Subject: Uncrewed survey catamaran, 20 a year

Hello,

We hire out survey equipment to harbours and water authorities, and we need an uncrewed survey catamaran that maps the bottom of basins, rivers and reservoirs under remote control. We would take 20 a year. Our workshop has hand tools, a drill press and a trailer, so our own people must be able to strip and repair it.

It may be up to 4 m long and 2 m wide, and weigh up to 160 kg without payload. It ships abroad, so it must come apart into pieces no longer than 2 m. One person lifts each battery out, so none may weigh over 15 kg with its housing.

It carries 15 kg of sonar and 45 kg (450 N) of other gear on deck. Our multibeam head is held by three M5 screws on a 120 mm circle, our Doppler log by three on 96 mm. While surveying, both must look down from at least 100 mm below the hulls. In transit they must be clear of the water. Fully loaded, with everything down, the boat must float in 0.5 m of water. Our GNSS antenna has a 5/8-11 socket and needs open sky.

Survey speed is 1.5 m/s for six hours on a charge, and top speed 2.5 m/s. It must turn within its own length between lines. Drives must lift clear of the water for the trailer.

It works in salt water and sun, and gets run aground. A strike at survey speed may cost us a cheap part, but not a sonar or a motor. Electronics must survive a short immersion (IP67). A button aboard and a radio command must each stop the propulsion, while computer and radio stay alive.

We aim for a build cost of 30,000 euros, without sonars, with tooling spread over three years.

Regards,
Fleet manager

The designer's answer:

**What has to float, and in how little water**

I start with weight. I estimate 135 kg for the boat, and 60 kg of payload makes 195 kg. All heights below are measured from the lowest point, the tips of the skegs under the drives.

Two hulls, each 250 mm wide and 3.6 m long, carry this with the water 5 mm below their widest line. There the middle displaces about 42 litres and each end about 30, so two hulls carry some 204 kg. The water then stands at 430 mm and the keels at 245 mm. The closed hulls hold about 160 litres each by estimate, so over a third stays in reserve.

Hull spacing follows from the propellers. Two of 280 mm, 920 mm apart, span 1,200 mm. Hull centres 1,500 mm apart leave 1,250 mm between the hulls, or 25 mm beside each propeller.

**Hulls in three pieces**

A hull in one piece breaks the 2 m limit. Two halves of 1.8 m do too, once one carries a 240 mm joint tongue: 2.04 m. So each hull is a 1,124 mm middle with two identical ends, 1.48 m long with their tongues.

Laminated hulls need a cheap mould but many hours, and they chip on stones. Twenty boats need 40 middles and 80 ends a year, which suits rotomoulded HDPE with a 5 mm wall. The cost aim decides that bow and stern share one mould.

Rotomoulded parts scatter in size, so the joint must take up play. Each tongue drops into a dovetailed slot with 2 mm of play, and two acetal wedges of 7 degrees stand behind its shoulders. M6 screws in the keel draw them down. A travel of 15 mm closes 15 × tan 7° = 1.8 mm. The tongue's root reaches down close to the keel, so that the seam's bending goes into the keel's skin and not across a flat wall.

**A frame from stock lengths**

Welding the rails to the cross members would soften the aluminium where it bends most. Instead, two round 6061 tubes of 32 × 8 mm carry six 38 mm square rails in milled clamp collars. Sawn and drilled stock also serves the cost aim and the customer's workshop. A 16 mm stainless pin at each welded leg passes through strap, hull, tongue and post.

The inner rails run 510 mm further aft than the others and make the gear deck. I put the whole 450 N at their far end. Each rail then bends with 225 N × 540 mm = 122 N m at its first bolt hole, about 35 MPa. The aft tube takes 450 × 1,450 / 880 = 740 N. Measured to the hulls' centres, this gives 370 N × 500 mm / 3,016 mm³ = 61 MPa from this load alone. All the other 150 kg at mid-span would add 368 N × 750 mm / 3,016 mm³ = 92 MPa.

**Two pushes, no rudder**

One drive with a steering axis needs a bearing, an actuator and a sensor in salt water. Two fixed drives turn the boat by opposite thrust: 280 N × 0.92 m = 258 N m, even at standstill.

At 1,200 rpm a pitch of 200 mm advances 4 m/s, which leaves slip in hand at 2.5 m/s. The propeller takes 7 N m, or 880 W. A bought 1 kW motor at 6,000 rpm gives that through a 5:1 planetary stage rated at 12 N m. Motor and gears sit in a turned 6061 pod, which the water cools. The propeller shaft's 6002 bearings take thrust both ways, two lip seals run on a hard sleeve, and an anode sits on the nose. The streamlined leg is a sawn 6063 extrusion; 27 m a year makes one run last for years.

Each leg tilts by hand through 70 degrees, which lifts the pod about 180 mm clear of the water. A pin holds it down through two 2 mm links, and these are the cheap part that breaks. Full thrust astern gives 280 N × 0.69 m = 193 N m, less 16 N m from the leg's weight. At 124 mm from the tilt axis, two 6 × 2 mm waists carry this with 59 MPa. They should tear at about 1,000 N on the pod, and the leg kicks up.

**Sonar down, up and out of harm**

A head fixed below the keels fails the transit demand. A swinging arm of 625 mm needs 92 N m for 15 kg when level. A vertical slide needs far less, so I choose a 32 mm aluminium pole with rack teeth cut into it and a stroke of 450 mm.

About 18 kg makes 180 N. Friction of the two wedges that guide the heading adds about 140 N, and the bushes about 50 N under drag. A worm gearmotor of 14 N m on a pitch radius of 24 mm gives 580 N, of which I count on 530. It lifts at 22 mm/s and locks itself, so it needs no brake.

Lowered, the sonar faces lie about 160 mm below the keels. The head's lowest edge is still 70 mm above the skeg tips, so the sonar adds no draught.

For strikes, the whole bridge that carries the pole is hinged at its fore feet. Two M4 nylon screws hold the aft feet and should shear at about 450 N on the lowered head. The pole then sees 450 N × 571 mm = 257 N m on about 2,300 mm³, or 110 MPa, which 6061-T6 bears with a yield of 240 MPa. The head swings aft and up.

**Packs, leads and the stop line**

Six hours need more battery than one person may lift in one piece. Two packs of 25.9 V and 62 Ah hold 3.2 kWh. Each weighs 10.5 kg, about 12.5 kg with its HDPE case. They sit on folded trays, strapped down, and each feeds one drive.

The control box is folded from 2 mm 5052, with eight latches on a foam gasket. Every lead meets its wall at a sealed connector, so drives, arch and sonar come off without opening it. The current for the drive contactors' coils runs through the stop button and then a relay that the radio drops. Computer and radio are fed ahead of both.

A bent tube arch holds the GNSS antenna on a 5/8-11 stud, with the compass well away from the drive currents. The sonar cables hang in loops between a clip on the moving arm and one on the frame.

**Building and stripping it**

Hull ends drop in and are wedged. The cross tubes take their collars and legs and go on to the hulls with four pins. Rails, trays, box and arch follow. The sonar bridge is hinged in, then batteries and drives go on. Each drive comes off with two clamp screws, two heel bolts and its plugs.

**Against the brief**

- Length and width: met, 3.60 m of 4 m and 1.755 m of 2 m over the pin screws.
- Mass: 135 kg by estimate, to be weighed.
- Pieces under 2 m: met; the longest is a cross tube with its legs, 1.73 m.
- Battery lift: met by calculation, about 12.5 kg of 15 kg.
- Deck gear and sonar load: met, at most 153 MPa in the aft tube against a yield of 240 MPa, and 370 N of the lift's 530 N.
- Sonar and antenna fixings: met. Above the GNSS antenna stand only the slim radio antenna with the top of its mount and, by about 30 mm, the navigation light.
- Sonar depth: met, about 160 mm below the keels for 100 mm asked. In transit the head is 90 mm above the water.
- Depth of water: met, 430 mm at full load with the boat level, and about 460 mm with all the deck gear at the aft end. A boat of the full 160 kg would sink some 17 mm more, still under 500 mm.
- Drives clear for the trailer: met, about 180 mm above the water.
- Speeds and turning: to be tested afloat.
- Six hours: to be tested. 3.2 kWh allows 535 W; electronics take about 130 W, which leaves 400 W for the drives if the packs are run flat. The drag at 1.5 m/s has yet to be worked out against that.
- Strike protection: both breaking loads are to be tested.
- IP67: to be tested, the box's foam seal above all.
- Salt water and sun: not shown. The HDPE's UV grade and insulation between stainless steel and aluminium must be specified.
- Own repairs: hand tools strip the boat to its modules; how to free the stator and gear ring, glued into the pod, is unsolved and needs a method.
- Both stops: provided in the wiring, to be tested before launch.
- Build cost: not costed; parts, labour and tooling over 60 boats must be summed before release. The shared end mould, the stock-length frame and the fixed drives serve it.

Some weak spots stay open. With one drive dead, the other pushes 460 mm off centre and nothing steers against it, so the boat may need a tow; the customer must say whether that will do or a rudder is needed. The guide wedges need room to swell, which costs about 0.2 degrees of sonar heading either way, also a question to the customer. At full load the raised sonar's cable loops dip about 10 mm into the water, so their clips on the arm must sit higher. The propellers reach 220 mm below the keels, so the drives ground first.

design.py (build123d, millimetres) builds the pieces and their assembly, and ends with product, the parts list, where each made piece names the folder of its shop programs. Its other words: bodies: what moves as one, the first standing still; joins: how the copies of a body hold; joints: a tree, each at 0 in the pose drawn; after: joints that move first; holds_by: the pair that keeps a setting, or hand, or load; stops: copies that meet at the end of a range; couples: gears, screws, belts and cables; cables: drawn only; order: each copy with the way it comes from, and how far; show: about six seconds of the product at work; comes_out: pulls right out; carries: the load of its use; yearly: how many are made in a year; spec: the ratings, loads, sizes and flows of such a product; drives: what moves each axis; tools: tool points with their payload; balances: it walks, flies, swims or balances; unit: two parts of one bought reducer or screw. Part 1 of 4:

FILE: design.py
"""Uncrewed catamaran survey boat: x forward, y to port, z = 0 at the tips of the skegs."""

import math
from functools import cache

from build123d import *


FORE, AFT, PORT, STBD, UP, DOWN = (1, 0, 0), (-1, 0, 0), (0, 1, 0), (0, -1, 0), (0, 0, 1), (0, 0, -1)
SIDES = (-1, 1)
PITCH = {3: 0.5, 4: 0.7, 5: 0.8, 6: 1, 8: 1.25, 10: 1.5, 12: 1.75}
FINE = 1.5  # the pitch of glands, connectors, vents and key housings
CLEAR = {3: 3.4, 4: 4.5, 5: 5.5, 6: 6.6, 8: 9, 10: 11}
FOOT = (Align.CENTER, Align.CENTER, Align.MIN)
LEAD_IN = 0.5
EDGE_BREAK = 0.3  # on the cut edges of rails, sonar pole, trays and box lid, which are too large to tumble
CASE_FOAM, BOX_FOAM, HEAD_FOAM = 6, 8, 3  # free thickness of the closed-cell EPDM gaskets, which are squeezed by a third

# Hulls: two equal ends drop with dovetailed tongues on to the floors of a middle's slots; wedges behind the shoulders hold them down and draw the seams tight
HULL_Y, HULL_Z, SEAM, NOSE = 750, 435, 562, 1238
HULL_HALF, HULL_UP, FULL_UP, HULL_EDGE = 125, 95, 2.8, 8
HULL_DOWN, FULL_DOWN, HULL_WALL = 190, 2.2, 5  # under water
MELT_R = 2  # the melt rounds the roots of the tunnels on the inside
TONGUE_W, TONGUE_L, TONGUE_UP, TONGUE_DOWN, TONGUE_PLAY = 68, 240, 80, 125, 2
ROOT_DOWN, ROOT_L, ROOT_RAKE, ROOT_R = 175, 90, 20, 16  # the tongue's root goes down through the slot's floor, and pulls on the keel, not on the flat end wall
DOVETAIL_W, DOVETAIL_FROM, DOVETAIL_RAKE, DOVETAIL_R, DOVETAIL_DRAFT = 150, 160, 5, 12, 1  # tongue and slot narrow downward from the pin
SHOULDER_W, SLOT_MOUTH_R = (DOVETAIL_W - TONGUE_W) / 2, 16
HULL_WEDGE_T, HULL_WEDGE_W, HULL_WEDGE_L, HULL_WEDGE_TAPER, HULL_WEDGE_Z = 16, 16, 160, 7, -100  # 15 up or down take up 1.8 of scatter in the mouldings
HULL_WEDGE_THREAD, HULL_WEDGE_WINDOW = 18, (32, 8)  # the screw's tip runs on into a window
KEEL_SEAT, KEEL_RECESS, KEEL_TUNNEL = -150, 24, 8.5  # each wedge is drawn down by a screw that lies sunk in the keel
RIDGE_TOP, RIDGE_L, RIDGE_R = 106, 200, 40
FLAT_Y, LEG_HALF, POCKET_W, STRUT_GAP = 104.2, 105, 72, 2
STATION, PIN_UP, PIN_D, TUNNEL_D = 440, 37, 16, 17  # the pin lies in tunnels that are moulded through middle and tongue
FORE_SLOT, TONGUE_SLOT, TONGUE_TUNNEL_D = 10, 12, 19  # the forward tunnels and those of the tongues are so much longer than high, for the scatter of shrinkage
VENT_D, VENT_MIDDLE, VENT_END = 12, 190, -78  # each section breathes, drains and is leak-tested here
BOSS_D, BOSS_L, BOSS_FLANGE, BOSS_T = 20, 7, 36, 3  # the flange is spin-welded flat on the deck
LUG_X, LUG_L, LUG_W, LUG_EYE, LUG_HOLE = -28, 40, 36, 40, 18
CAP_D, CAP_T, PIN_HOLE = 46, 8, PIN_D + 0.5
BAR_THREAD, GRIP_THREAD = (8, 20), (5, 13)  # size and depth at each end of pins, rods and grips

# Legs and cross tubes
LEG_W, POST_DEEP, POST_WALL, POST_FOOT, POST_HOLES, POST_HOLE_Y = 60, 20, 4, 440, (540, 605), 11
STRAP_T, STRAP_TOP, STRUT_W, STRUT_T = 10, 590, 40, 12
POST_Y, STRAP_Y, PIN_Z = HULL_Y - LEG_HALF, HULL_Y + LEG_HALF, HULL_Z + PIN_UP
PIN_L = POST_WALL + 2 * LEG_HALF + STRAP_T
TUBE_D, TUBE_WALL = 25, 4  # arch and hoops; the braces are solid
CROSS_Z, CROSS_D, CROSS_WALL, CROSS_BOLT_Y = 697, 32, 8, 598
SPRING_PIN_D, SPRING_PIN_YS = 8, (578, 618)  # tube and brace are drilled together; the pins leave the leg no play to turn in
CROSS_L = 2 * (POST_Y - POST_WALL)
BRACE_START, BRACE_KNEE, BRACE_R, BRACE_DROP, BRACE_HOLE = 545, 679, 100, 37, 25.4
BRACE_SOCKET = CROSS_L / 2 - BRACE_START + 1

# Rails and their collars
RAIL, RAIL_WALL, RAIL_Z, RAIL_FORE = 38, 3, 722, 480
RAIL_TOP = RAIL_Z + RAIL
CRUSH_D, CRUSH_WALL, CRUSH_HOLE = 12, 2.5, 12.2  # spacers that keep the bolts from crushing the rails
INNER_Y, SECOND_Y, OUTER_Y = 250, 466, 550
SIDE_RAIL_AFT, INNER_RAIL_AFT = -500, -1010
COLLAR_T, COLLAR_R, COLLAR_BORE, COLLAR_PAD, COLLAR_EAR, COLLAR_SLIT, PINCH_DOWN = 16, 21, CROSS_D + 0.1, 10, 12, 4, 32
PAD_L, PAD_T, PAD_PITCH, PAD_VENT = 80, 8, 60, 5
DECK_Z = RAIL_TOP + PAD_T

# Battery cases on their trays
CASE_X, CASE_Y, TRAY_AFT_PAD = 230, (SECOND_Y + OUTER_Y) / 2, 40
TRAY_T, TRAY_L, TRAY_W, TRAY_H, TRAY_TAB = 3, 496, 220, 75, 150
CASE_Z, CASE_WALL, CASE_R = DECK_Z + TRAY_T, 4, 22
CASE_ROWS = [(0, 245, 108), (119, 247, 110), (125, 253, 116), (163, 253, 116), (169, 247, 110), (209, 246, 109)]  # height, half length, half width
CASE_H, CASE_MOUTH, CASE_PLUG_Z, CASE_GASKET = CASE_ROWS[-1][0], (456, 182, 12), 144, 4
CASE_PANEL, TRAY_SLOT = (76, 106, 3), (16, 5)  # three sunk panels in each long side: width, top and depth; the slot lies under the middle one
CONNECTOR_D, SIGNAL_D, CONNECTOR_IN, CONNECTOR_OUT, BREATHER_D, BREATHER_Y, PANEL_PLAY = 25, 16, 12, 38, 12, 55, 0.5
LID_L, LID_W, LID_DEEP, LID_T, LID_DRAFT, LID_GRIP = 500, 226, 36, 3, 3.5, (140, 8)
LID_NOTCH_X, LID_NOTCH_L = 200, 54
LID_PAD, LID_PAD_UP = (60, 12, 4), 16  # foam that centres the lid on the case's neck
LID_Z = CASE_Z + CASE_H + CASE_GASKET - LID_DEEP
STRAP_X, WEB_W, WEB_T, WEB_Y, BUCKLE_Z, BUCKLE_PITCH = 156, 25, 1.5, 116.5, 834, 18
CLASP, CLASP_Y, WEB_TAIL = (34, 50, 9), 3, [(48, 7), (70, 2), (88, 11)]  # the side-release buckle on the lid, and the strap's loose end
MOUNT_Y, MOUNT_Z, MOUNT_PITCH = 11, 823, 22  # a tie mount for the payload's leads, on the starboard tray
PACK, PACK_X, PACK_BOLTS, PACK_SEAL = (400, 170, 185), 20, (240, 120), (6, 14, 1.5)
PACK_WELL, PACK_GRIP = (120, 100, 30), (24, 12)  # with the lid off, the case is carried by the handle of its pack

# Control box
BOX_X, BOX_L, BOX_W, BOX_H, BOX_T, BOX_PADS = -172, 480, 600, 211, 2, (-340, 20)
BOX_GASKET, BOX_SKIRT, BOX_LID_PLAY = 5.5, 20, 0.8
BOX_TOP = DECK_Z + BOX_H + BOX_GASKET + BOX_T
LATCH_X, LATCH_Y, LATCH_ZS = 163, 92, (168, 186)  # two latches on each wall keep the gasket squeezed all round
KEY_EYE, CORD_D = (-170, -OUTER_Y - 10, 702), 2
SWITCH_D, SWITCH_PITCH, SWITCH_DEEP, SWITCH_POLES = 46, 60, 32, (24, 22)
SWITCH_AT, BREATHER_AT = (-BOX_L / 2, 0, 130), (-BOX_L / 2, 240, 110)
STOP_BOX, STOP_LEAD = (80, 72, 56), (18, 35)  # the stop button stands on the outer port rail, in reach from alongside
BLIND_HOLE, POST_HOLE, CLINCH_HOLE = 6.35, 7.1, 5.4  # for self-clinching fasteners; those in walls and floor are blind, so no water passes
SOCKET_THREADS = {"Power": CONNECTOR_D, "Data": CONNECTOR_D, "Signal": SIGNAL_D, "Aerial": SIGNAL_D}
SOCKETS = {  # kind, place on the wall, way out; each lead has a keyed connector of its own
    **{f"{name} {lead}": (kind, (x, s * BOX_W / 2, z), (0, s, 0)) for name, s in zip(("starboard", "port"), SIDES)
       for lead, kind, x, z in (("drive", "Power", -183, 27), ("throttle", "Data", -125, 27), ("battery", "Power", 80, 147))},
    **{lead: (kind, (x, BOX_W / 2, z), PORT) for lead, kind, x, z in (
        ("stop button", "Signal", -68, 27), ("compass", "Signal", -88, 115), ("radio", "Aerial", -56, 150), ("GNSS", "Aerial", -24, 115), ("light", "Signal", 8, 150), ("camera", "Signal", 40, 115))},
    **{lead: (kind, (BOX_L / 2, y, z), FORE) for lead, kind, y, z in (
        ("encoder", "Signal", 115, 60), ("lift motor", "Signal", 151, 60), ("lower switch", "Signal", 97, 114), ("upper switch", "Signal", 133, 114),
        ("multibeam", "Data", 174, 114), ("Doppler", "Signal", 215, 114))}}
PLATE, PLATE_Z, PLATE_POSTS = (440, 560, 2), 12, [(x, s * y) for x in (-205, 38, 212) for y in (88, 215) for s in SIDES]
UNITS = {  # middle, length, width, height, plugs
    "Starboard contactor": ((-180, -150), 50, 70, 60, 3), "Port contactor": ((-180, 150), 50, 70, 60, 3),
    "Starboard fuse block": ((-170, -48), 50, 90, 40, 4), "Port fuse block": ((-170, 48), 50, 90, 40, 4), "Minus bar": ((-126, 0), 26, 150, 26, 5),
    "Diode module": ((-90, -180), 60, 140, 36, 7), "Converter": ((-95, 175), 70, 160, 40, 6),
    "Network switch": ((-10, -200), 60, 120, 30, 6), "Radio": ((-10, 190), 60, 110, 36, 3),
    "Computer": ((130, -175), 150, 150, 60, 6), "Sonar processor": ((120, 175), 150, 150, 66, 3),
    "Motion sensor": ((160, -40), 60, 60, 40, 1), "Receiver": ((160, 42), 90, 70, 36, 3), "Fan": ((0, -100), 60, 60, 25, 1)}
PLUG_PITCH, PLUG_H, UNIT_FOOT = 20, 8, 3
BOARD, BOARD_AT, BOARD_POSTS, BOARD_LIFT = (100, 130, 1.6), (10, 0), (90, 120), 10
BOARD_PLUGS = {"supply": (-42, 45), "lift motor": (42, 45), "stop button": (-42, 24), "starboard coil": (-42, -22), "port coil": (-42, 0), "light": (42, 24),
               "upper switch": (43, 4), "lower switch": (43, -10), "encoder": (43, -26), "computer": (43, -44), "starboard throttle": (-22, -57), "port throttle": (-43, -44),
               "starboard pack": (0, -57), "port pack": (16, -57)}

# Transoms and clamp brackets; cheek and arm are flat plates laid out from the tilt axis
DRIVE_Y, PIVOT_X, PIVOT_Z, TILT = 460, -440, 855, 70
TRANSOM_T, TRANSOM_Y, TRANSOM_W, TRANSOM_Z, TRANSOM_TOP = 12, 475, 210, 712, 823
BOARD_PAD_T, BOARD_PAD_H, BOARD_PAD_PITCH, BOARD_PAD_SINK = 30, 50, 40, (19, 10)
WIDE_WASHER = {6: (6.4, 18, 1.6), 8: (8.4, 24, 2)}  # ISO 7093
CHEEK_Y, CHEEK_T, ARM_Y, ARM_T, SPACER_D, BUSH_D = 55, 16, 44, 8, 16, 20
THRUST_ROD, STOP_ROD_R, STOP_ROD_ANGLE = (-83, -110), 36, -50
LOCK, LOCK_UP, LOCK_D, LOCK_HOLE = (-88, -88), (-40, -8), 10, 10.1  # one stainless pin holds the leg down by two links, or up by its arms
HOOK_AFT, HOOK_TOP, HOOK_FORE, JAW_FORE, CLAMP_Z = SIDE_RAIL_AFT - TRANSOM_T - PIVOT_X, TRANSOM_TOP - PIVOT_Z, -8, 26, -55
CLAMP_FACE, CLAMP_BOLT, CLAMP_HEAD = HOOK_AFT + TRANSOM_T + BOARD_PAD_T, 70, 6.4
HANDLE_ANGLES, HANDLE_SPAN = (55, 0), 60
CHEEK_AFT, HEEL, HEEL_BOLT_Z = -101, -142, -130  # a bolt through each cheek's heel into the transom takes the thrust astern
CHEEK_YS = [s * (CHEEK_Y + CHEEK_T / 2) for s in SIDES]
FOOT_D, FOOT_FLOOR, CLAMP_BALL, LOCK_PULL = 30, 4, 7.8, 152
LOCK_L, LOCK_THREAD, LOCK_NOTCH = 150, (6, 9), 7  # the pin passes the arms in a notch
# Full thrust astern pulls each link's waist with 59 MPa. The waists tear at about 1000 N on the pod, and the leg kicks up
LINK_T, LINK_W, LINK_WAIST, LINK_WAIST_AT, LINK_SCALLOP, LINK_SCREWS = 2, 24, 6, 22, 12, (40, 52)
LOCK_RING, LOCK_RING_AT = (7, 2), -2 * (CHEEK_Y + CHEEK_T) - 2  # an O-ring beyond the far cheek keeps the pin in

# Outboard leg and head, laid out from the leg's axis at the yoke's top
LEG_X, YOKE_Z, YOKE_T, YOKE_AFT, YOKE_FORE, YOKE_POCKET = -598, 900, 22, -68, 112, 6
FOIL_L, FOIL_W, FOIL_NOSE, FOIL_WALL, GASKET_T = 120, 36, 7, 3, 2
ROD_X, ROD_L, ARM_SCREWS, ARM_THREAD, LEG_GROOVE, LEG_PLAY = 28, 705, (-2, 36, 75), 14, (3.5, -FOIL_WALL - 0.2), 0.2
HOOD = [(-68, 0), (122, 0), (90, 103), (-52, 103), (-92, 22)]
COWL_TOP, COWL_HALF, COWL_BACK = 128, 38, [(52, 128), (22, 100), (22, 70)]  # the hump from which the cables leave
HOOD_WALL, HOOD_SCREWS, HOOD_BREATHER_Z, FRAME_BOSS = 4, [(x, y) for x in (-56, 102) for y in (-34, 34)], 62, (14, 11)
GLAND_Z, GLANDS = 106, {"drive": (25, -15, 15), "throttle": (20, 18, 6.5)}  # thread, place across, cable
NUT_FLATS = {16: 19, 20: 24, 25: 30}
HOOD_FLANGE, HOOD_BOSS, SEAL_T = 18, 9, 1  # the bosses stand on the yoke and set the gasket's squeeze
FRAME_T, FRAME_SCREWS, GRIP_AT = 5, [(-44, 93), (82, 93), (20, 6)], (-157, 84)
ESC_X, ESC, ESC_PITCH, ESC_INLET, ESC_PLUG = 64, (44, 50, 40), 36, -14, 4
MOTOR_LEADS = [(6.5, 4.1, -4.1, 24), (6.5, -4.1, -4.1, 33), (6.5, -4.1, 4.1, 33), (4, 4.1, 4.1, 24)]  # three phases and the sensors: size, place in the cable way, height at the controller

# Motor pod, laid out along z from the housing's front face, x up; under water
POD_X, POD_Z, POD_D, POD_L = -510, 165, 100, 180
POD_LEG, POD_TOP, POD_KEEL, POD_CABLE, POD_PCD = LEG_X - POD_X, 42, -45, -95, 84
STATOR_D, STACK_FORE, STACK_AFT, BULKHEAD, GEAR_FORE, GEAR_AFT, GEAR_D, GEAR_RATIO = 68, -26, -80, -110, -122, -152, 62, 5
NOSE_SPIGOT, NOSE_L, TAIL_END, CONE_SEAT, CONE_POCKET, RING_CORD, RING_GROOVE = 14, 56, -250, 20, 10, 2.5, 3
ROTOR_BEARING, PROP_BEARING, LIP_SEAL = (12, 28, 8), (15, 32, 9), (15, 26, 7)
ROTOR_SEAT, PROP_SEAT = ROTOR_BEARING[1] / 2 + 0.01, PROP_BEARING[1] / 2 + 0.01  # radii, H7: the standing rings slide in
ROTOR_JOURNAL, PROP_JOURNAL = ROTOR_BEARING[0] / 2 + 0.005, PROP_BEARING[0] / 2 + 0.005  # radii, k5
WAVE_GAP, GEAR_END_PLAY, DRIVE_PIN_D, DRIVE_PIN_L = 0.6, 0.2, 4, 26
SHAFT_COLLAR, HUB_FORE, HUB_AFT, DRIVE_PIN, SHAFT_END = 20, -254, -308, -258, -326
SHAFT_WAIST, SHAFT_TAIL, SLEEVE_FORE, SLEEVE_L = 14, 12, -231, 22.5  # the bearing slips over the waist to its seat; the seals run on a hard sleeve
NOSE_ROOM, NOSE_SHOULDER, TAIL_RING = 30, ROTOR_BEARING[2] + WAVE_GAP - NOSE_SPIGOT, 8 - POD_L
SUN_D, SUN_FLATS, SUN = 8, 6, (GEAR_FORE - 14, GEAR_FORE - 2)
CARRIER_D, CARRIER_FLATS, CARRIER = 12, 9, (GEAR_AFT + 4, GEAR_FORE - 15)
FLATS_PLAY = 0.2  # across a shaft's flats in the gear set's hole; the round lands centre the shaft
SKEG_Z, SKEG_SEAT, SKEG_FLANGE, SKEG_THREAD = -128, 88, 6, 7
CONE_THREAD, ROD_THREAD, ROD_IN = 12, 10.5, 9  # the tie rods' holes are blind
CABLE_WAY, CABLE_X, POTTING, LEAD_END = 22, POD_CABLE - POD_LEG, (32, 48), 28  # resin round the leads shuts the motor off from the leg
ANODE_D, ANODE_L, ANODE_SEAT, ANODE_THREAD = 56, 14, 7, 15
SKEG_SCREWS = [(SKEG_Z + z, y) for z in (32, -32) for y in (-11, 11)]
PROP_D, PROP_PITCH, PROP_BLADES = 280, 200, 3
FOIL_Z = POD_Z + POD_TOP
FOIL_H = YOKE_Z - YOKE_T + YOKE_POCKET - FOIL_Z

# Sonar lift
POLE_X, POLE_Z, POLE_L, POLE_D, POLE_WALL, POLE_BOLT_Z = 283, 600, 972, 32, 6, 1535
STROKE = 450
GUIDE_Z, GUIDE_L, GUIDE_D, GUIDE_WALL, GUIDE_SEAT, GUIDE_BUSH_L, GUIDE_FLANGE = 708, 242, 64, 10, 45, 30, 3
BUSH_PITCH, BUSH_THREAD = 54.5, 9  # two screws hold each bush
BUSH_PLAY, BUSH_LAND, BUSH_RELIEF = 0.3, 18, 1  # the ground pole runs on a short land, with room for its coat and the acetal's swelling
RINSE_Z = 759  # a screw closes the hole through which the guide is rinsed
HOOP_TOP, HOOP_R, HOOP_STOCK, BRIDGE_PLATE = 908, 130, 12, (116, 100, 8)
HOOP_RUN, HOOP_RISE = STATION - POLE_X - (GUIDE_D + TUBE_D) / 2, HOOP_TOP - DECK_Z
# The bridge is hinged at its fore feet, and two nylon screws pin its aft feet. They shear at about 450 N on the lowered head, under half of what the pole bears,
# and the head swings aft and up above the keels. With the screws out it is swung up by hand
KICK, HINGE_UP, HINGE_HOLE, HINGE_END, HINGE_PLAY = 55, 9, 8.1, 10, 0.3
HINGE_X, HINGE_Z, HOOP_FOOT_X = STATION - HINGE_UP * HOOP_RUN / HOOP_RISE, DECK_Z + HINGE_UP, 2 * POLE_X - STATION
SHOE_REACH, SHOE_CORNER, HOOP_FOOT = 17, 4.5, (50, RAIL - 1)  # the shoe's pocket ends in the stop for the swing
SHEAR_D, SHEAR_L, SHEAR_HOLE, SHEAR_KNOB, SHEAR_Z = 4, 12, (4.2, 8), (14, 8), RAIL_TOP + PAD_T / 2
SHEAR_OUT = 360 * math.ceil(SHEAR_L / PITCH[SHEAR_D])
CATCH_AFT, CATCH_FORE, CATCH_FOOT, CATCH_TOP, CATCH_T = 112, 180, 730, 775, 6
MODULE, TEETH, PINION_W, PINION_Z, PINION_BORE, KEY = 1.5, 32, 14, 800, 12, 4
RACK_LINE, KEY_TOP, BACKLASH = POLE_D / 2 - MODULE, PINION_BORE / 2 + 1.8, 0.15
PINION_X, TOOTH_PITCH = POLE_X - RACK_LINE - MODULE * TEETH / 2, math.pi * MODULE
RACK_GAPS = range(-3, int(STROKE / TOOTH_PITCH) + 5)
# Two sprung wedges in opposite vee grooves hold the pole's heading, and stop it at both ends. Their bores leave the acetal room to swell
WEDGE_Z, WEDGE_D, WEDGE_L, WEDGE_TAIL, WEDGE_LIFT, WEDGE_FLANK = 886, 13.9, 25, 8, 1, math.tan(math.radians(30))
KEYWAY_W, KEYWAY_DEEP, WEDGE_CLEAR = 5, 3.5, 0.5
WEDGE_TIP, WEDGE_HALF = POLE_D / 2 - KEYWAY_DEEP + WEDGE_CLEAR, KEYWAY_W / 2 + WEDGE_CLEAR * WEDGE_FLANK
KEYWAY_L = STROKE + 2 * math.sqrt((WEDGE_D / 2) ** 2 - WEDGE_HALF ** 2)
SPRING_WIRE, SPRING_D, SPRING_COILS, SPRING_FREE, SPRING_L = 2.2, 13.5, 5, 27, 21  # 170 N
HOUSING_THREAD, HOUSING_D, HOUSING_BORE, HOUSING_SEAT, HOUSING_NOSE, HOUSING_FLATS, HOUSING_RELIEF = 20, 24, 14, 29.5, 10.5, (21, 8), (17.8, 2.5)
HOUSING_FLOOR, SPANNER_PLAY = WEDGE_TIP + WEDGE_L + SPRING_L - HOUSING_SEAT, 0.04
SENSOR_ZS, SENSOR_GAP, SENSOR_L = (865, 907), 1, 34  # each switch finds one end of the keyway
WINDOW, WINDOW_R, MOTOR_PLATE_T, MOTOR_PCD, GUARD_T, GUARD_PCD = (24, 58), 6, 6, 72, 3, 76
MOTOR_HOLE, LIFT_SHAFT, CLIP = 7, 15, (9, 18.5, 1.1)  # the wide holes let the motor set the mesh; DIN 6799 clip
SONAR_Z, SONAR_ARM_L, SONAR_ARM_W, SONAR_SCREW_Z, SONAR_PLATE_T = 585, 192, 44, 18, 12
SONAR_FACES = [(-100, 166, 131, 120), (112, 144, 118, 96)]  # middle, across, height, screw circle
SONAR_ARM_TOP, SONAR_ARM_AFT, SOCKET_D, SOCKET_SLIT, SONAR_THREAD = 70, -38, POLE_D + 0.1, 2, 19
SONAR_BOLTS = [(0, 42), (-27, 29), (-27, 56)]  # one through the pole, and two that draw the slit socket shut
SONAR_LEADS, LOOP_Z = (12, 6.5), 425  # the multibeam's and the Doppler log's cable, and the bottom of their loops
LEAD_CLIP_W, LEAD_CLIP_WALL, LEAD_CLIP_TAB, LEAD_CLIP_REACH, LEAD_CLIP_AT = 12, 2, 1, 6.5, (165, 766)  # each loop hangs between a clip on the arm and one on the port catch plate
SONAR_LINK, CAN_D, CAN_L, CAN_PLUG = 70, 90, 100, 14
ARRAY, BEAM_D, BEAM_TILT = (76, 80, 47), 26, 25  # both sonars look down through faces under their cans

# Arch
ARCH_X, ARCH_Z, ARCH_R = -150, 1454, 140
ARCH_TOP, SPIGOT_D, SPIGOT_HOLE, MAST_D = ARCH_Z + TUBE_D / 2, 10, 10.2, 20
MAST_Y, MAST_L, SPARE_Y, SPARE_L = -326, 144, -160, 45
COMPASS_L, COMPASS_STUD, COMPASS_LEAD = 55, (8, 10), 12  # the white rod on the short post is the compass, far from the drives' current
ANTENNA_Z, ANTENNA_TOP, FERRULE_D, FERRULE_L, UBOLT_ZS, SADDLE_T = 1520, 2468, 30, 165, (1560, 1598), 10
SADDLE_GROOVE = (12, 2.5)  # its edges lie on the post
ANTENNA_Y = MAST_Y - (MAST_D + FERRULE_D) / 2
STUD_D, STUD_PITCH, STUD_THREAD, STUD_RELIEF, STUD_SOCKET = 15.875, 2.309, 20, (12.8, 4), 22  # 5/8-11 UNC survey thread; the antenna seats on the shoulder
STUD_BAR, DISC_Z, DISC_D = 19, 1546, 325
STUD_L = DISC_Z - ARCH_TOP + STUD_THREAD
LIGHT_Y, LIGHT_PITCH, SHELF, BRACKET_T = 290, 56, (90, 130), 4
CAMERA_Y, CAMERA_Z, CAMERA_W, CAMERA_DIP, CAMERA_PITCH, CAMERA_BRACKET_T = 222, 1384, 50, 13, 22, 6
LOOM_DROP, LOOM_UNDER, TIE_YS, TIE_ZS = 23, 31, (-175, 105), (1300, 1060)  # the antennas' cables lie next to the tube, the thin ones under them
LOOM_WINDOW, LOOM_WINDOW_Z, GROMMET_T, GROMMET_LIP = (30, 20, 5), ARCH_Z - CAMERA_Z - LOOM_DROP - 4, 1, 1.5  # a grommet lines the window in the camera's bracket

# Where collars and feet are bolted to the rails
SIDE_STATIONS = (-STATION, ARCH_X, TRAY_AFT_PAD, STATION)
INNER_STATIONS = (-STATION, *BOX_PADS, STATION)


def polar(r, angle):
    return r * math.cos(math.radians(angle)), r * math.sin(math.radians(angle))


def slope(angle):
    return math.tan(math.radians(angle))


def swung(point, angle):
    """A point of the side view, turned about the tilt axis."""
    return polar(math.hypot(*point), math.degrees(math.atan2(point[1], point[0])) - angle)


def grid(across, along):
    return [(a * across / 2, b * along / 2) for a in SIDES for b in SIDES]


def drill(points, way, d, depth):
    for point in points:
        add(Solid.make_cylinder(d / 2, depth, Plane(point, z_dir=way)), mode=Mode.SUBTRACT)


def tap(points, way, d, depth):
    """Blind threads, with the tap drill three pitches deeper."""
    drill(points, way, d, depth)
    drill(points, way, round(d - PITCH[d], 1), depth + 3 * PITCH[d])


def lead_in(point, way, d):
    """Chamfers the mouth of a bore."""
    add(Solid.make_cone(d / 2 + LEAD_IN, d / 2, LEAD_IN, Plane(point, z_dir=way)), mode=Mode.SUBTRACT)


def outline(corners, radius=0):
    """A face within corners (x, y) or (x, y, radius)."""
    with BuildSketch(mode=Mode.PRIVATE) as sketch:
        with BuildLine():
            Polyline([c[:2] for c in corners], close=True)
        make_face()
        for x, y, *own in corners:
            if r := own[0] if own else radius:
                fillet(sketch.vertices().sort_by_distance((x, y, 0))[0], r)
    face = sketch.sketch.face()
    return face if face.normal_at().Z > 0 else -face


def turn(corners):
    """Revolves corners (radius, z) or (radius, z, fillet) about z."""
    with BuildSketch(Plane.XZ) as section:
        add(outline(corners))
    revolve(section.sketch, Axis.Z)


def tube_along(path, plane):
    with BuildSketch(plane) as ring:
        Circle(TUBE_D / 2)
        Circle(TUBE_D / 2 - TUBE_WALL, mode=Mode.SUBTRACT)
    sweep(ring.sketch, path)


def fold_up(length, width, t, side_h, end_h, side_l, end_w, brushed=False):
    """A sheet of inside length x width with four flanges, bent at a radius of t; brushed breaks their cut edges."""
    flat_l, flat_w = length - 2 * t, width - 2 * t
    for plane, half, root, span, high in ((Plane.YZ, flat_w / 2, flat_l, side_l, side_h), (Plane.XZ, flat_l / 2, flat_w, end_w, end_h)):
        with BuildSketch(plane) as floor:
            with Locations((half, 2 * t)):
                Circle(2 * t)
                Circle(t, mode=Mode.SUBTRACT)
                Rectangle(2 * t, 2 * t, align=(Align.MIN, Align.MAX), mode=Mode.INTERSECT)
            mirror(about=Plane.YZ)
            Rectangle(2 * half, t, align=(Align.CENTER, Align.MIN))
        with BuildSketch(plane) as flanges:
            with Locations(*[(s * (half + 1.5 * t), high / 2 + t) for s in SIDES]):
                Rectangle(t, high - 2 * t)
        with BuildPart(mode=Mode.PRIVATE) as channel:
            extrude(floor.sketch, min(root, span) / 2, both=True)
            extrude(flanges.sketch, span / 2, both=True)
            if brushed:
                chamfer([edge for edge in channel.edges() if edge.center().Z > 3 * t and edge.length > 2 * t], EDGE_BREAK)
        add(channel.part)


# Hulls

def hull_section(x, half, up, down):
    edges = []
    for high, power in ((up, FULL_UP), (-down, FULL_DOWN)):
        turns = [math.pi * k / 14 for k in range(15)]
        reach = [(abs(math.cos(t)) ** power + abs(math.sin(t)) ** power) ** (-1 / power) for t in turns]
        points = [(x, half * r * math.cos(t), high * r * math.sin(t)) for t, r in zip(turns, reach)]
        step = high * math.pi / 14
        edges.append(Edge.make_spline(points, [(0, 0, step), (0, 0, -step)], parameters=list(range(15)), scale=False))
    return Wire(edges)


def nose_lines(x):
    """Half width, deck height and keel depth at x from the seam."""
    u = min(x / NOSE, 1)
    return HULL_HALF * math.sqrt(1 - u ** 2) * (1 - 0.3 * u ** 2), HULL_UP * math.sqrt(1 - u ** 5), HULL_DOWN * math.sqrt(1 - u ** 2.6)


def nose_row(x, wall):
    """The same three lines, one wall further in."""
    ball = [polar(wall, angle) for angle in range(0, 90, 2)]
    return [min(nose_lines(x + ahead)[i] - less for less, ahead in ball) for i in range(3)]


def dovetail(grow, z, head=DOVETAIL_FROM):
    """The plan of a slot or tongue from the seam at the height z, larger all round by grow; its head begins so far in."""
    half = [(40, TONGUE_W / 2), (-head, TONGUE_W / 2, DOVETAIL_R), (-head - SHOULDER_W * slope(DOVETAIL_RAKE), DOVETAIL_W / 2, DOVETAIL_R), (-TONGUE_L, DOVETAIL_W / 2, DOVETAIL_R)]
    with BuildSketch(mode=Mode.PRIVATE) as plan:
        add(outline(half + [(x, -y, *rest) for x, y, *rest in reversed(half)]))
        offset(amount=grow + (z - PIN_UP) * slope(DOVETAIL_DRAFT), kind=Kind.INTERSECTION)
    return plan.sketch


def tongue_side(grow, down, play=0):
    """The side view of a slot or tongue from the seam, larger all round by grow: the floor, and the root that goes down from it."""
    knee, back = -ROOT_L - play, -TONGUE_L - 40
    with BuildSketch(mode=Mode.PRIVATE) as side:
        add(outline([(back, -TONGUE_DOWN), (knee, -TONGUE_DOWN, ROOT_R), (knee + (down - TONGUE_DOWN) * slope(ROOT_RAKE), -down, ROOT_R), (60, -down), (60, 2 * HULL_UP), (back, 2 * HULL_UP)]))
        offset(amount=grow, kind=Kind.INTERSECTION)
    return side.sketch


def shoulder_at(z):
    """The tongue's shoulders lean back from the hooks of the slot by the thickness of a wedge."""
    return DOVETAIL_FROM + (HULL_WEDGE_T + (z - HULL_WEDGE_Z) * slope(HULL_WEDGE_TAPER) - TONGUE_PLAY) / math.cos(math.radians(DOVETAIL_RAKE))


def wedge_feet():
    """From the seam: the middle of each wedge's thin end, with x square to the hook."""
    hook = TONGUE_PLAY + (HULL_WEDGE_Z - PIN_UP) * slope(DOVETAIL_DRAFT)
    return [Pos(-DOVETAIL_FROM - SHOULDER_W / 2 * slope(DOVETAIL_RAKE), s * (TONGUE_W + SHOULDER_W) / 2, HULL_WEDGE_Z) * Rot(0, 0, s * DOVETAIL_RAKE) * Pos(hook - HULL_WEDGE_T / 2, 0, 0) for s in SIDES]


def slot_core(wall):
    """The room of a slot's core, larger all round by wall."""
    with BuildPart(mode=Mode.PRIVATE) as core:
        for z in (-HULL_DOWN - 40, HULL_UP + 30):
            with BuildSketch(Plane.XY.offset(z)):
                add(dovetail(TONGUE_PLAY + wall, z))
        loft(ruled=True)
        with BuildSketch(Plane.XZ):
            add(tongue_side(wall, HULL_DOWN + 30, TONGUE_PLAY))
        extrude(amount=HULL_HALF, both=True, mode=Mode.INTERSECT)
        fillet([e for e in core.faces().filter_by(Plane.XY).sort_by(Axis.Z)[1].edges() if e.center().X < -DOVETAIL_FROM], HULL_EDGE + wall)
    return core.part


def keel_pins(wall):
    """The room of the pins that form recess and tunnel for the wedges' screws, larger all round by wall."""
    recess, foot = KEEL_RECESS / 2 + wall, -HULL_DOWN - 30
    with BuildPart(mode=Mode.PRIVATE) as pin:
        turn([(0, foot), (recess, foot), (recess, KEEL_SEAT + wall, 3 + wall), (0, KEEL_SEAT + wall)])
        with Locations((0, 0, KEEL_SEAT)):
            Cylinder(KEEL_TUNNEL / 2 + wall, 3 - TONGUE_DOWN - KEEL_SEAT, align=FOOT)
        if wall:
            fillet(pin.edges(Select.NEW), 2 * MELT_R)
    return [Rot(0, 0, angle) * Pos(SEAM + place.position.X, place.position.Y) * pin.part for angle in (0, 180) for place in wedge_feet()]


def tunnel(x, d, slot, wall):
    """The room of a mould's pin, larger all round by wall."""
    with BuildPart(mode=Mode.PRIVATE) as pin:
        with BuildSketch(Plane.XZ):
            with Locations((x, PIN_UP)):
                if slot:
                    SlotCenterToCenter(slot, d + 2 * wall)
                else:
                    Circle(d / 2 + wall)
        extrude(amount=2 * HULL_HALF, both=True)
    return pin.part


def middle_tunnels(wall):
    return [tunnel(-STATION, TUNNEL_D, 0, wall), tunnel(STATION, TUNNEL_D, FORE_SLOT, wall)]


@cache
def hull_end_body(wall):
    stations = [wall + polar(NOSE - 2 * wall, angle)[1] for angle in range(0, 90, 3)]
    with BuildPart() as tongue:
        for z in (-HULL_DOWN, TONGUE_UP - wall):
            with BuildSketch(Plane.XY.offset(z)):
                add(dovetail(-wall, z, shoulder_at(z)))
        loft(ruled=True)
        with BuildSketch(Plane.XZ):
            add(tongue_side(-wall, ROOT_DOWN))
        extrude(amount=HULL_HALF, both=True, mode=Mode.INTERSECT)
        fillet([e for face in tongue.faces().filter_by(Plane.XY) for e in face.edges() if e.center().X < -DOVETAIL_FROM], HULL_EDGE - wall)
    with BuildPart() as end:
        add(Solid.make_loft([*(hull_section(x, *nose_row(x, wall)) for x in stations), Vertex(NOSE - wall, 0, 0)]))
        fillet(end.faces().sort_by(Axis.X)[0].edges(), HULL_EDGE - wall)
        add(tongue.part)
        fillet(min(end.faces().filter_by(Plane.YZ), key=lambda f: abs(f.center().X)).inner_wires()[0].edges(), 3 + wall)
        with BuildSketch(Plane.XY.offset(RIDGE_TOP - RIDGE_R)):
            with Locations((RIDGE_L / 2 + 20, 0)):
                SlotOverall(RIDGE_L + 20 - 2 * wall, 2 * (RIDGE_R - wall))
            split(bisect_by=Plane.XZ)
        revolve(axis=Axis((0, 0, RIDGE_TOP - RIDGE_R), FORE))
        add(tunnel(STATION - SEAM, TONGUE_TUNNEL_D, TONGUE_SLOT, wall), mode=Mode.SUBTRACT)
        fillet([e for e in end.edges(Select.LAST) if e.bounding_box().size.Y < TUNNEL_D], HULL_EDGE - wall)
    return end.part


def strap_pocket(x, side, wall):
    grow = wall * math.tan(math.radians(22.5))
    with BuildPart(mode=Mode.PRIVATE) as pocket:
        for out in (0, 30):
            with BuildSketch(Plane.XZ.offset(-side * (FLAT_Y - wall + out))):
                with Locations((x, 62)):
                    Rectangle(POCKET_W + 2 * (grow + out), 120 + 2 * (grow + out))
        loft()
    return pocket.part


@cache
def hull_middle_body(wall):
    with BuildPart() as fork:
        with Locations((0, 0, -HULL_DOWN - 5)):
            Box(2 * (SEAM - wall), 2 * HULL_HALF + 60, HULL_DOWN + HULL_UP + 10, align=FOOT)
        with PolarLocations(SEAM, 2):
            add(slot_core(wall), mode=Mode.SUBTRACT)
        fillet([e for e in fork.edges() if abs(e.center().X) > SEAM - wall - 1 and abs(e.center().Y) < TONGUE_W and -HULL_DOWN < e.center().Z < HULL_UP], SLOT_MOUTH_R - wall)
    with BuildPart() as middle:
        extrude(Face(hull_section(-SEAM - 10, *nose_row(0, wall))), 2 * SEAM + 20, dir=FORE)
        add(fork.part, mode=Mode.INTERSECT)
        fillet([e for e in middle.edges() if abs(e.center().X) > 10 and (e @ 0 - e @ 1).normalized().cross(Vector(UP)).length > 0.1], HULL_EDGE - wall)
        add([strap_pocket(x * STATION, side, wall) for x in SIDES for side in SIDES], mode=Mode.SUBTRACT)
        add(middle_tunnels(wall) + keel_pins(wall), mode=Mode.SUBTRACT)
        if wall:
            fillet(middle.edges(Select.NEW), MELT_R)
    return middle.part


def make_hull_end():
    with BuildPart() as end:
        add(hull_end_body(0))
        add(hull_end_body(HULL_WALL), mode=Mode.SUBTRACT)
        drill([(VENT_END, 0, TONGUE_UP + 1)], DOWN, BOSS_D, 2 * HULL_WALL)
    return end.part


def make_hull_middle():
    with BuildPart() as middle:
        add(hull_middle_body(0))
        add(hull_middle_body(HULL_WALL), mode=Mode.SUBTRACT)
        drill([(VENT_MIDDLE, 0, HULL_UP + 1)], DOWN, BOSS_D, 2 * HULL_WALL)
    return middle.part


def make_hull_wedge():
    half, lean = HULL_WEDGE_T / 2, HULL_WEDGE_L * slope(DOVETAIL_DRAFT)
    with BuildPart() as wedge:
        with BuildSketch():
            add(outline([(half, 0), (half + lean, HULL_WEDGE_L), (lean - half - HULL_WEDGE_L * slope(HULL_WEDGE_TAPER), HULL_WEDGE_L), (-half, 0)], 2))
            with Locations((0, HULL_WEDGE_THREAD + HULL_WEDGE_WINDOW[0] / 2)):
                SlotOverall(*HULL_WEDGE_WINDOW, rotation=90, mode=Mode.SUBTRACT)
        extrude(amount=HULL_WEDGE_W)
        drill([(0, 0, HULL_WEDGE_W / 2)], PORT, 6, HULL_WEDGE_THREAD + HULL_WEDGE_WINDOW[1] / 2)
    return wedge.part


def make_vent_boss():
    with BuildPart() as boss:
        turn([(VENT_D / 2, BOSS_T), (BOSS_FLANGE / 2 - 2, BOSS_T), (BOSS_FLANGE / 2, 1), (BOSS_FLANGE / 2, 0), (BOSS_D / 2, 0), (BOSS_D / 2, LEAD_IN - BOSS_L), (BOSS_D / 2 - LEAD_IN, -BOSS_L), (VENT_D / 2, -BOSS_L)])
    return boss.part


def make_lashing_lug():
    with BuildPart() as lug:
        with BuildSketch(Plane.YZ):
            Rectangle(LUG_W, LUG_EYE, align=(Align.CENTER, Align.MIN))
            with Locations((0, LUG_EYE)):
                Circle(LUG_W / 2)
                Circle(LUG_HOLE / 2, mode=Mode.SUBTRACT)
        extrude(amount=LUG_L / 2, both=True)
    return lug.part


def tapped_bar(d, length, thread, depth):
    with BuildPart() as bar:
        Cylinder(d / 2, length, align=FOOT)
        chamfer(bar.edges().filter_by(GeomType.CIRCLE), 0.5)
        tap([(0, 0, 0)], UP, thread, depth)
        tap([(0, 0, length)], DOWN, thread, depth)
    return bar.part


def make_cross_pin():
    return tapped_bar(PIN_D, PIN_L, *BAR_THREAD)


def make_pin_cap():
    with BuildPart() as cap:
        turn([(CLEAR[8] / 2, 0), (CAP_D / 2, 0), (CAP_D / 2, CAP_T, 4), (CLEAR[8] / 2, CAP_T)])
    return cap.part


# Frame

def make_leg_post():
    with BuildPart() as post:
        with BuildSketch():
            Rectangle(LEG_W, POST_DEEP, align=(Align.CENTER, Align.MIN))
            with Locations((0, POST_WALL)):
                Rectangle(LEG_W - 2 * POST_WALL, POST_DEEP, align=(Align.CENTER, Align.MIN), mode=Mode.SUBTRACT)
        extrude(amount=RAIL_Z - POST_FOOT)
        drill([(0, 0, PIN_Z - POST_FOOT)], PORT, PIN_HOLE, POST_WALL)
        drill([(0, 0, CROSS_Z - POST_FOOT)], PORT, BRACE_HOLE, POST_WALL)
        drill([(-LEG_W / 2, POST_HOLE_Y, z - POST_FOOT) for z in POST_HOLES], FORE, 8, LEG_W)
    return post.part


def make_leg_strap():
    with BuildPart() as strap:
        with BuildSketch():
            with Locations((0, (STRAP_TOP + POST_FOOT) / 2 - PIN_Z)):
                RectangleRounded(LEG_W, STRAP_TOP - POST_FOOT, 3)
            Circle(PIN_HOLE / 2, mode=Mode.SUBTRACT)
        extrude(amount=STRAP_T)
    return strap.part


def make_leg_strut():
    with BuildPart() as strut:
        Box(STRUT_W, 2 * LEG_HALF, STRUT_T, align=FOOT)
    return strut.part


def brace_corners():
    """Start, knee and lower end, with stock for the mitre."""
    run = STRAP_Y + 10 - BRACE_KNEE
    return [(0, BRACE_START - POST_Y, 0), (0, BRACE_KNEE - POST_Y, 0), (0, BRACE_KNEE + run - POST_Y, -run * math.tan(math.radians(BRACE_DROP)))]


def make_leg_brace():
    with BuildPart() as brace:
        with BuildLine() as path:
            FilletPolyline(brace_corners(), radius=BRACE_R)
        with BuildSketch(Plane(brace_corners()[0], z_dir=PORT)):
            Circle(TUBE_D / 2)
        sweep(path=path.line)
        split(bisect_by=Plane.XZ.offset(POST_Y - STRAP_Y))
        drill([(-TUBE_D / 2, CROSS_BOLT_Y - POST_Y, 0)], FORE, CLEAR[6], TUBE_D)
        drill([(-TUBE_D / 2, y - POST_Y, 0) for y in SPRING_PIN_YS], FORE, SPRING_PIN_D, TUBE_D)
    return brace.part


def make_cross_tube():
    with BuildPart() as tube:
        with BuildSketch(Plane.XZ):
            Circle(CROSS_D / 2)
            Circle(CROSS_D / 2 - CROSS_WALL, mode=Mode.SUBTRACT)
        extrude(amount=CROSS_L / 2, both=True)
        for s in SIDES:
            drill([(0, s * CROSS_L / 2, 0)], (0, -s, 0), BRACE_HOLE, BRACE_SOCKET)
            add(Solid.make_cone(BRACE_HOLE / 2, 0, 0.3 * BRACE_HOLE, Plane((0, s * (CROSS_L / 2 - BRACE_SOCKET), 0), z_dir=(0, -s, 0))), mode=Mode.SUBTRACT)
            drill([(-CROSS_D / 2, s * CROSS_BOLT_Y, 0)], FORE, CLEAR[6], CROSS_D)
            drill([(-CROSS_D / 2, s * y, 0) for y in SPRING_PIN_YS], FORE, SPRING_PIN_D, CROSS_D)
    return tube.part


def collar_outline():
    top, end, ear = RAIL_Z - CROSS_Z, PAD_PITCH / 2 + 8, -PINCH_DOWN - 9
    half = [(end, top), (end, top - COLLAR_PAD), (COLLAR_R, top - COLLAR_PAD, 4), (COLLAR_R, -10, 20), (COLLAR_EAR, -22, 6), (COLLAR_EAR, ear, 2)]
    return outline(half + [(-x, *rest) for x, *rest in reversed(half)])


def make_rail_collar():
    with BuildPart() as collar:
        with BuildSketch():
            add(collar_outline())
            Circle(COLLAR_BORE / 2, mode=Mode.SUBTRACT)
            Rectangle(COLLAR_SLIT, 2 * PINCH_DOWN, align=(Align.CENTER, Align.MAX), mode=Mode.SUBTRACT)
        extrude(amount=COLLAR_T)
        lead_in((0, 0, 0), UP, COLLAR_BORE)
        lead_in((0, 0, COLLAR_T), DOWN, COLLAR_BORE)
        drill([(s * PAD_PITCH / 2, RAIL_Z - CROSS_Z, COLLAR_T / 2) for s in SIDES], STBD, CLEAR[6], COLLAR_PAD)
        drill([(COLLAR_EAR, -PINCH_DOWN, COLLAR_T / 2)], AFT, CLEAR[6], COLLAR_EAR)
        drill([(0, -PINCH_DOWN, COLLAR_T / 2)], AFT, 6, COLLAR_EAR)
    return collar.part


def rail_holes(stations):
    return [(x + s * PAD_PITCH / 2, 0, -RAIL / 2) for x in stations for s in SIDES]


def rail(aft, stations):
    with BuildPart() as tube:
        with BuildSketch(Plane.YZ.offset(aft)):
            Rectangle(RAIL, RAIL)
            Rectangle(RAIL - 2 * RAIL_WALL, RAIL - 2 * RAIL_WALL, mode=Mode.SUBTRACT)
        extrude(amount=RAIL_FORE - aft)
        chamfer(tube.faces().filter_by(Plane.YZ).edges(), EDGE_BREAK)
        drill(rail_holes(stations), UP, CLEAR[6], RAIL)
        drill(rail_holes(stations), UP, CRUSH_HOLE, RAIL_WALL)
    return tube.part


def make_side_rail():
    return rail(SIDE_RAIL_AFT, SIDE_STATIONS)


def make_inner_rail():
    return rail(INNER_RAIL_AFT, INNER_STATIONS)


def make_rail_spacer():
    with BuildPart() as spacer:
        Cylinder(CRUSH_D / 2, RAIL - RAIL_WALL, align=FOOT)
        drill([(0, 0, 0)], UP, CRUSH_D - 2 * CRUSH_WALL, RAIL)
    return spacer.part


def make_foot_pad():
    with BuildPart() as pad:
        Box(PAD_L, RAIL, PAD_T, align=FOOT)
        drill([(s * PAD_PITCH / 2, 0, 0) for s in SIDES], UP, 6, PAD_T)
        drill([(0, 0, 0)], UP, PAD_VENT, PAD_T)  # vents and drains a tube that is welded on
    return pad.part


def make_transom_plate():
    with BuildPart() as plate:
        with BuildSketch():
            with Locations((0, (TRANSOM_Z - TRANSOM_TOP + BOARD_PAD_H) / 2)):
                RectangleRounded(TRANSOM_W, TRANSOM_TOP - TRANSOM_Z, 4)
        extrude(amount=TRANSOM_T)
        drill([(s * BOARD_PAD_PITCH / 2, 0, 0) for s in SIDES], UP, 6, TRANSOM_T)
        drill([(TRANSOM_Y - DRIVE_Y + y, HEEL_BOLT_Z - HOOK_TOP + BOARD_PAD_H / 2, 0) for y in CHEEK_YS], UP, 8, TRANSOM_T)
    return plate.part

def make_transom_pad():
    with BuildPart() as pad:
        Box(TRANSOM_W - 10, BOARD_PAD_H, BOARD_PAD_T, align=FOOT)
        holes = [(s * BOARD_PAD_PITCH / 2, 0, BOARD_PAD_T) for s in SIDES]
        drill(holes, DOWN, CLEAR[6], BOARD_PAD_T)
        drill(holes, DOWN, *BOARD_PAD_SINK)
    return pad.part


# Battery cases

def buckle_studs():
    return [a * STRAP_X + b * BUCKLE_PITCH / 2 for a in SIDES for b in SIDES]


def make_battery_tray(brushed=True):
    with BuildPart() as tray:
        fold_up(TRAY_L, TRAY_W, TRAY_T, TRAY_H, TRAY_H, TRAY_L - 2 * TRAY_T, TRAY_TAB, brushed)
        drill([(PACK_X + x, y, 0) for x, y in grid(*PACK_BOLTS)], UP, PACK_SEAL[1] + 2, TRAY_T)
        drill([(x, -TRAY_W, BUCKLE_Z - DECK_Z) for x in buckle_studs()], PORT, 4, 2 * TRAY_W)
        with BuildSketch(Plane.XZ):
            with Locations((0, BUCKLE_Z - DECK_Z)):
                SlotOverall(*TRAY_SLOT)
        extrude(amount=TRAY_W, both=True, mode=Mode.SUBTRACT)
        drill([(TRAY_L / 2, MOUNT_Y, MOUNT_Z + s * MOUNT_PITCH / 2 - DECK_Z) for s in SIDES], FORE, 4, TRAY_T)
    return tray.part


def case_panel(x, side, wall):
    """A sunk panel with sloping edges; it runs out at the bottom, so that the mould lets go."""
    width, top, deep = CASE_PANEL
    grow = wall * slope(22.5)
    with BuildPart(mode=Mode.PRIVATE) as panel:
        for out in (0, 12):
            with BuildSketch(Plane.XZ.offset(-side * (CASE_ROWS[0][2] - deep - wall + out))):
                with Locations((x, 0)):
                    Rectangle(width + 2 * (grow + out), 2 * (top + grow + out))
        loft()
    return panel.part


@cache
def case_body(wall):
    lift = wall * math.tan(math.radians(22.5))
    with BuildPart() as case:
        for (z, half_l, half_w), up in zip(CASE_ROWS, (wall, lift, lift, -lift, -lift, -wall)):
            with BuildSketch(Plane.XY.offset(z + up)):
                RectangleRounded(2 * (half_l - wall), 2 * (half_w - wall), CASE_R + half_w - CASE_ROWS[0][2] - wall)
        loft(ruled=True)
        levels = case.edges().group_by(Axis.Z)
        fillet(levels[0] + levels[-1], 8 - wall)
        add([case_panel(x, side, wall) for x in (-STRAP_X, 0, STRAP_X) for side in SIDES], mode=Mode.SUBTRACT)
    return case.part


def make_battery_case():
    with BuildPart() as case:
        add(case_body(0))
        add(case_body(CASE_WALL), mode=Mode.SUBTRACT)
        with BuildSketch(Plane.XY.offset(CASE_H)):
            RectangleRounded(*CASE_MOUTH)
        extrude(amount=-2 * CASE_WALL, mode=Mode.SUBTRACT)
        drill([(PACK_X + x, y, 0) for x, y in grid(*PACK_BOLTS)], UP, CLEAR[6], CASE_WALL)
        drill([(-CASE_ROWS[2][1], 0, CASE_PLUG_Z)], FORE, CONNECTOR_D + PANEL_PLAY, CASE_WALL)
        drill([(-CASE_ROWS[2][1], BREATHER_Y, CASE_PLUG_Z)], FORE, BREATHER_D + PANEL_PLAY, CASE_WALL)
    return case.part


def lid_body(wall, below=0):
    """The lid's form, one wall out from its inside."""
    with BuildPart() as lid:
        for z in (-below, LID_DEEP + wall):
            with BuildSketch(Plane.XY.offset(z)):
                out = wall - z * slope(LID_DRAFT)
                RectangleRounded(LID_L + 2 * out, LID_W + 2 * out, CASE_R + out)
        loft(ruled=True)
        fillet(lid.edges().group_by(Axis.Z)[-1], 5 + wall)
    return lid.part


def make_case_lid():
    with BuildPart() as lid:
        add(lid_body(LID_T))
        add(lid_body(0, 1), mode=Mode.SUBTRACT)
        Box(LID_L + 20, LID_GRIP[0], LID_GRIP[1], align=FOOT, mode=Mode.SUBTRACT)
        with Locations(*[(s * LID_NOTCH_X, 0) for s in SIDES]):
            Box(LID_NOTCH_L, LID_W + 20, LID_GRIP[1], align=FOOT, mode=Mode.SUBTRACT)
    return lid.part


def flat_gasket(length, width, r, band, corner, t):
    with BuildPart() as gasket:
        with BuildSketch():
            RectangleRounded(length + 2 * band, width + 2 * band, corner)
            RectangleRounded(length, width, r, mode=Mode.SUBTRACT)
        extrude(amount=t)
    return gasket.part


def make_case_gasket():
    return flat_gasket(*CASE_MOUTH, 10, CASE_R, CASE_FOAM)


def make_lid_pad():
    with BuildPart() as pad:
        Box(*LID_PAD, align=FOOT)
    return pad.part


def make_battery_pack():
    with BuildPart() as pack:
        Box(*PACK, align=FOOT)
        fillet(pack.edges().filter_by(Axis.Z), 10)
        with Locations(Plane((-PACK[0] / 2, 0, CASE_PLUG_Z - CASE_WALL), z_dir=AFT)):
            Cylinder(12, 2 * PLUG_H, align=FOOT)
        with BuildSketch(Plane.XY.offset(PACK[2])):
            RectangleRounded(*PACK_WELL[:2], 12)
        extrude(amount=-PACK_WELL[2], mode=Mode.SUBTRACT)
        with BuildSketch(Plane((0, 0, PACK[2]), x_dir=PORT, z_dir=FORE)):
            SlotOverall(*PACK_GRIP)
        extrude(amount=PACK_WELL[0] / 2 + 10, both=True)
        drill([(x, y, 0) for x, y in grid(*PACK_BOLTS)], UP, 6, 14)
    return pack.part


STRAP_FOOT = BUCKLE_Z + 22
STRAP_H = LID_Z + LID_DEEP + LID_T - STRAP_FOOT


def make_case_strap():
    tail = [(CLASP_Y + CLASP[1] / 2, 0), *WEB_TAIL]
    with BuildPart() as strap:
        with BuildSketch(Plane.YZ):
            for out, mode in ((WEB_T, Mode.ADD), (0, Mode.SUBTRACT)):
                y = WEB_Y + out
                add(outline([(-y, 0), (y, 0), (y, STRAP_H + out, 8 + out), (-y, STRAP_H + out, 8 + out)]), mode=mode)
            add(outline([*((y, STRAP_H + z) for y, z in tail), *((y, STRAP_H + z + WEB_T) for y, z in reversed(tail))]))
        extrude(amount=WEB_W / 2, both=True)
    return strap.part


def make_strap_buckle():
    with BuildPart() as buckle:
        with BuildSketch():
            RectangleRounded(*CLASP[:2], 4)
            with Locations(*[(s * (CLASP[0] / 2 + 6), -4) for s in SIDES]):
                Circle(11, mode=Mode.SUBTRACT)
        extrude(amount=CLASP[2])
        chamfer(buckle.edges().group_by(Axis.Z)[-1], 2)
        with Locations((0, CLASP[1] / 2 - 8, CLASP[2])):
            Box(WEB_W, 4, 6, mode=Mode.SUBTRACT)
    return buckle.part


def make_tie_mount():
    with BuildPart() as mount:
        with BuildSketch():
            RectangleRounded(22, MOUNT_PITCH + 16, 4)
        extrude(amount=3)
        Box(16, 8, 8, align=FOOT)
        with Locations((0, 0, 3)):
            Box(9, 8, 2.5, align=FOOT, mode=Mode.SUBTRACT)
        drill([(0, s * MOUNT_PITCH / 2, 0) for s in SIDES], UP, CLEAR[4], 3)
    return mount.part


def make_buckle():
    gap = WEB_Y - TRAY_W / 2 - TRAY_T
    with BuildPart() as buckle:
        with BuildSketch():
            with Locations((0, 4)):
                RectangleRounded(32, 22, 6)
        extrude(amount=3)
        with BuildSketch():
            add(outline([(-26, 8), (26, 8), (26, 34), (17, 46), (-17, 46), (-26, 34)], 4))
        extrude(amount=14)
        with Locations((0, 22, gap)):
            Box(WEB_W + 1, 30, WEB_T, align=(Align.CENTER, Align.MIN, Align.MIN), mode=Mode.SUBTRACT)
        with Locations((0, 24, 14)):
            Box(WEB_W, 22, 3, align=FOOT)
        drill([(s * BUCKLE_PITCH / 2, 0, 0) for s in SIDES], UP, CLEAR[4], 3)
    return buckle.part


# Control box

def make_control_box():
    length, width = BOX_L - 2 * BOX_T, BOX_W - 2 * BOX_T
    with BuildPart() as box:
        fold_up(length, width, BOX_T, BOX_H, BOX_H, length - 0.4, width - 0.4)
        for kind, point, way in SOCKETS.values():
            drill([point], -Vector(way), SOCKET_THREADS[kind] + PANEL_PLAY, BOX_T)
        drill([SWITCH_AT], FORE, SWITCH_D + 1, BOX_T)
        drill([Vector(SWITCH_AT) + (0, s * SWITCH_PITCH / 2, 0) for s in SIDES], FORE, BLIND_HOLE, BOX_T)
        drill([BREATHER_AT], FORE, BREATHER_D + PANEL_PLAY, BOX_T)
        drill([(-BOX_L / 2, s * LATCH_Y, z) for s in SIDES for z in LATCH_ZS], FORE, BLIND_HOLE, BOX_L)
        drill([(s * LATCH_X, -BOX_W / 2, z) for s in SIDES for z in LATCH_ZS], PORT, BLIND_HOLE, BOX_W)
        drill([(x, y, 0) for x, y in PLATE_POSTS], UP, POST_HOLE, BOX_T)
    return box.part


def make_box_lid(brushed=True):
    length, width = BOX_L + 2 * BOX_LID_PLAY, BOX_W + 2 * BOX_LID_PLAY
    with BuildPart() as lid:
        fold_up(length, width, BOX_T, BOX_SKIRT, BOX_SKIRT, length - 0.4, width - 0.4, brushed)
    return lid.part


def make_box_gasket():
    return flat_gasket(BOX_L - 20, BOX_W - 20, 2, 10 + BOX_LID_PLAY, 0.5, BOX_FOAM)


def make_latch():
    reach, top = BOX_LID_PLAY + BOX_T + 0.5, BOX_TOP - DECK_Z - LATCH_ZS[0]
    with BuildPart() as latch:
        with BuildSketch():
            with Locations((0, 8)):
                RectangleRounded(40, 36, 4)
        extrude(amount=2)
        with BuildSketch(Plane.YZ):
            add(outline([(-10, 2), (24, 2), (24, reach), (top, reach), (top, -8), (top + 3, -8), (top + 3, reach + 4, 3), (20, 13, 4), (-10, 9, 3)]))
        extrude(amount=14, both=True)
        with Locations((0, 7, 2)):
            Box(12, 40, 14, align=FOOT, mode=Mode.SUBTRACT)
        drill([(0, z - LATCH_ZS[0], 0) for z in LATCH_ZS], UP, CLEAR[4], 2)
    return latch.part


def unit_screws(name):
    _, length, width, _, _ = UNITS[name]
    return [(s * (length / 2 - 9), s * (width / 2 - 9)) for s in SIDES]


def make_electronics_plate():
    with BuildPart() as plate:
        with BuildSketch():
            RectangleRounded(*PLATE[:2], 8)
        extrude(amount=PLATE[2])
        drill([(x, y, 0) for x, y in PLATE_POSTS], UP, CLEAR[5], PLATE[2])
        drill([(unit[0][0] + x, unit[0][1] + y, 0) for name, unit in UNITS.items() for x, y in unit_screws(name)], UP, CLINCH_HOLE, PLATE[2])
        drill([(BOARD_AT[0] + x, BOARD_AT[1] + y, 0) for x, y in grid(*BOARD_POSTS)], UP, 4.2, PLATE[2])
    return plate.part


def make_unit(name):
    """A bought unit with its row of plugs or studs, and a screw foot at two corners."""
    _, length, width, height, plugs = UNITS[name]
    with BuildPart() as unit:
        Box(length, width, height, align=FOOT)
        fillet(unit.edges().filter_by(Axis.Z), 4)
        with Locations((0, 0, height)), GridLocations(0, PLUG_PITCH, 1, plugs):
            Cylinder(6, PLUG_H, align=FOOT)
        with Locations(*[(s * length / 2, s * width / 2, UNIT_FOOT) for s in SIDES]):
            Box(32, 32, height, align=FOOT, mode=Mode.SUBTRACT)
        drill([(x, y, 0) for x, y in unit_screws(name)], UP, CLEAR[4], UNIT_FOOT)
    return unit.part


def make_control_board():
    with BuildPart() as board:
        Box(*BOARD, align=FOOT)
        drill([(x, y, 0) for x, y in grid(*BOARD_POSTS)], UP, 3.2, BOARD[2])
    return board.part


def make_main_switch():
    with BuildPart() as switch:
        with BuildSketch():
            RectangleRounded(SWITCH_PITCH + 14, 56, 8)
        extrude(amount=4)
        turn([(0, 14), (20, 14, 3), (22, 4), (SWITCH_D / 2, 0), (SWITCH_D / 2, -SWITCH_DEEP), (0, -SWITCH_DEEP)])
        with Locations((0, 0, 14)):
            Box(38, 12, 14, align=FOOT)
        with Locations(*[(x, y, -SWITCH_DEEP - PLUG_H) for x, y in grid(*SWITCH_POLES)]):
            Cylinder(5, PLUG_H, align=FOOT)
        drill([(s * SWITCH_PITCH / 2, 0, 0) for s in SIDES], UP, CLEAR[4], 4)
    return switch.part


def make_stop_box():
    with BuildPart() as box:
        with BuildSketch():
            RectangleRounded(*STOP_BOX[:2], 6)
        extrude(amount=STOP_BOX[2])
        fillet(box.edges().group_by(Axis.Z)[-1], 3)
        with Locations(Plane((-STOP_BOX[0] / 2, 0, STOP_LEAD[1]), z_dir=AFT)):
            Cylinder(9, STOP_LEAD[0], align=FOOT)
        drill([(s * PAD_PITCH / 2, 0, 0) for s in SIDES], UP, 6, 10)
    return box.part


def make_stop_button():
    with BuildPart() as button:
        turn([(0, 30), (20, 28, 5), (20, 18), (9, 18), (9, 8), (15, 8), (15, 0), (0, 0)])
    return button.part
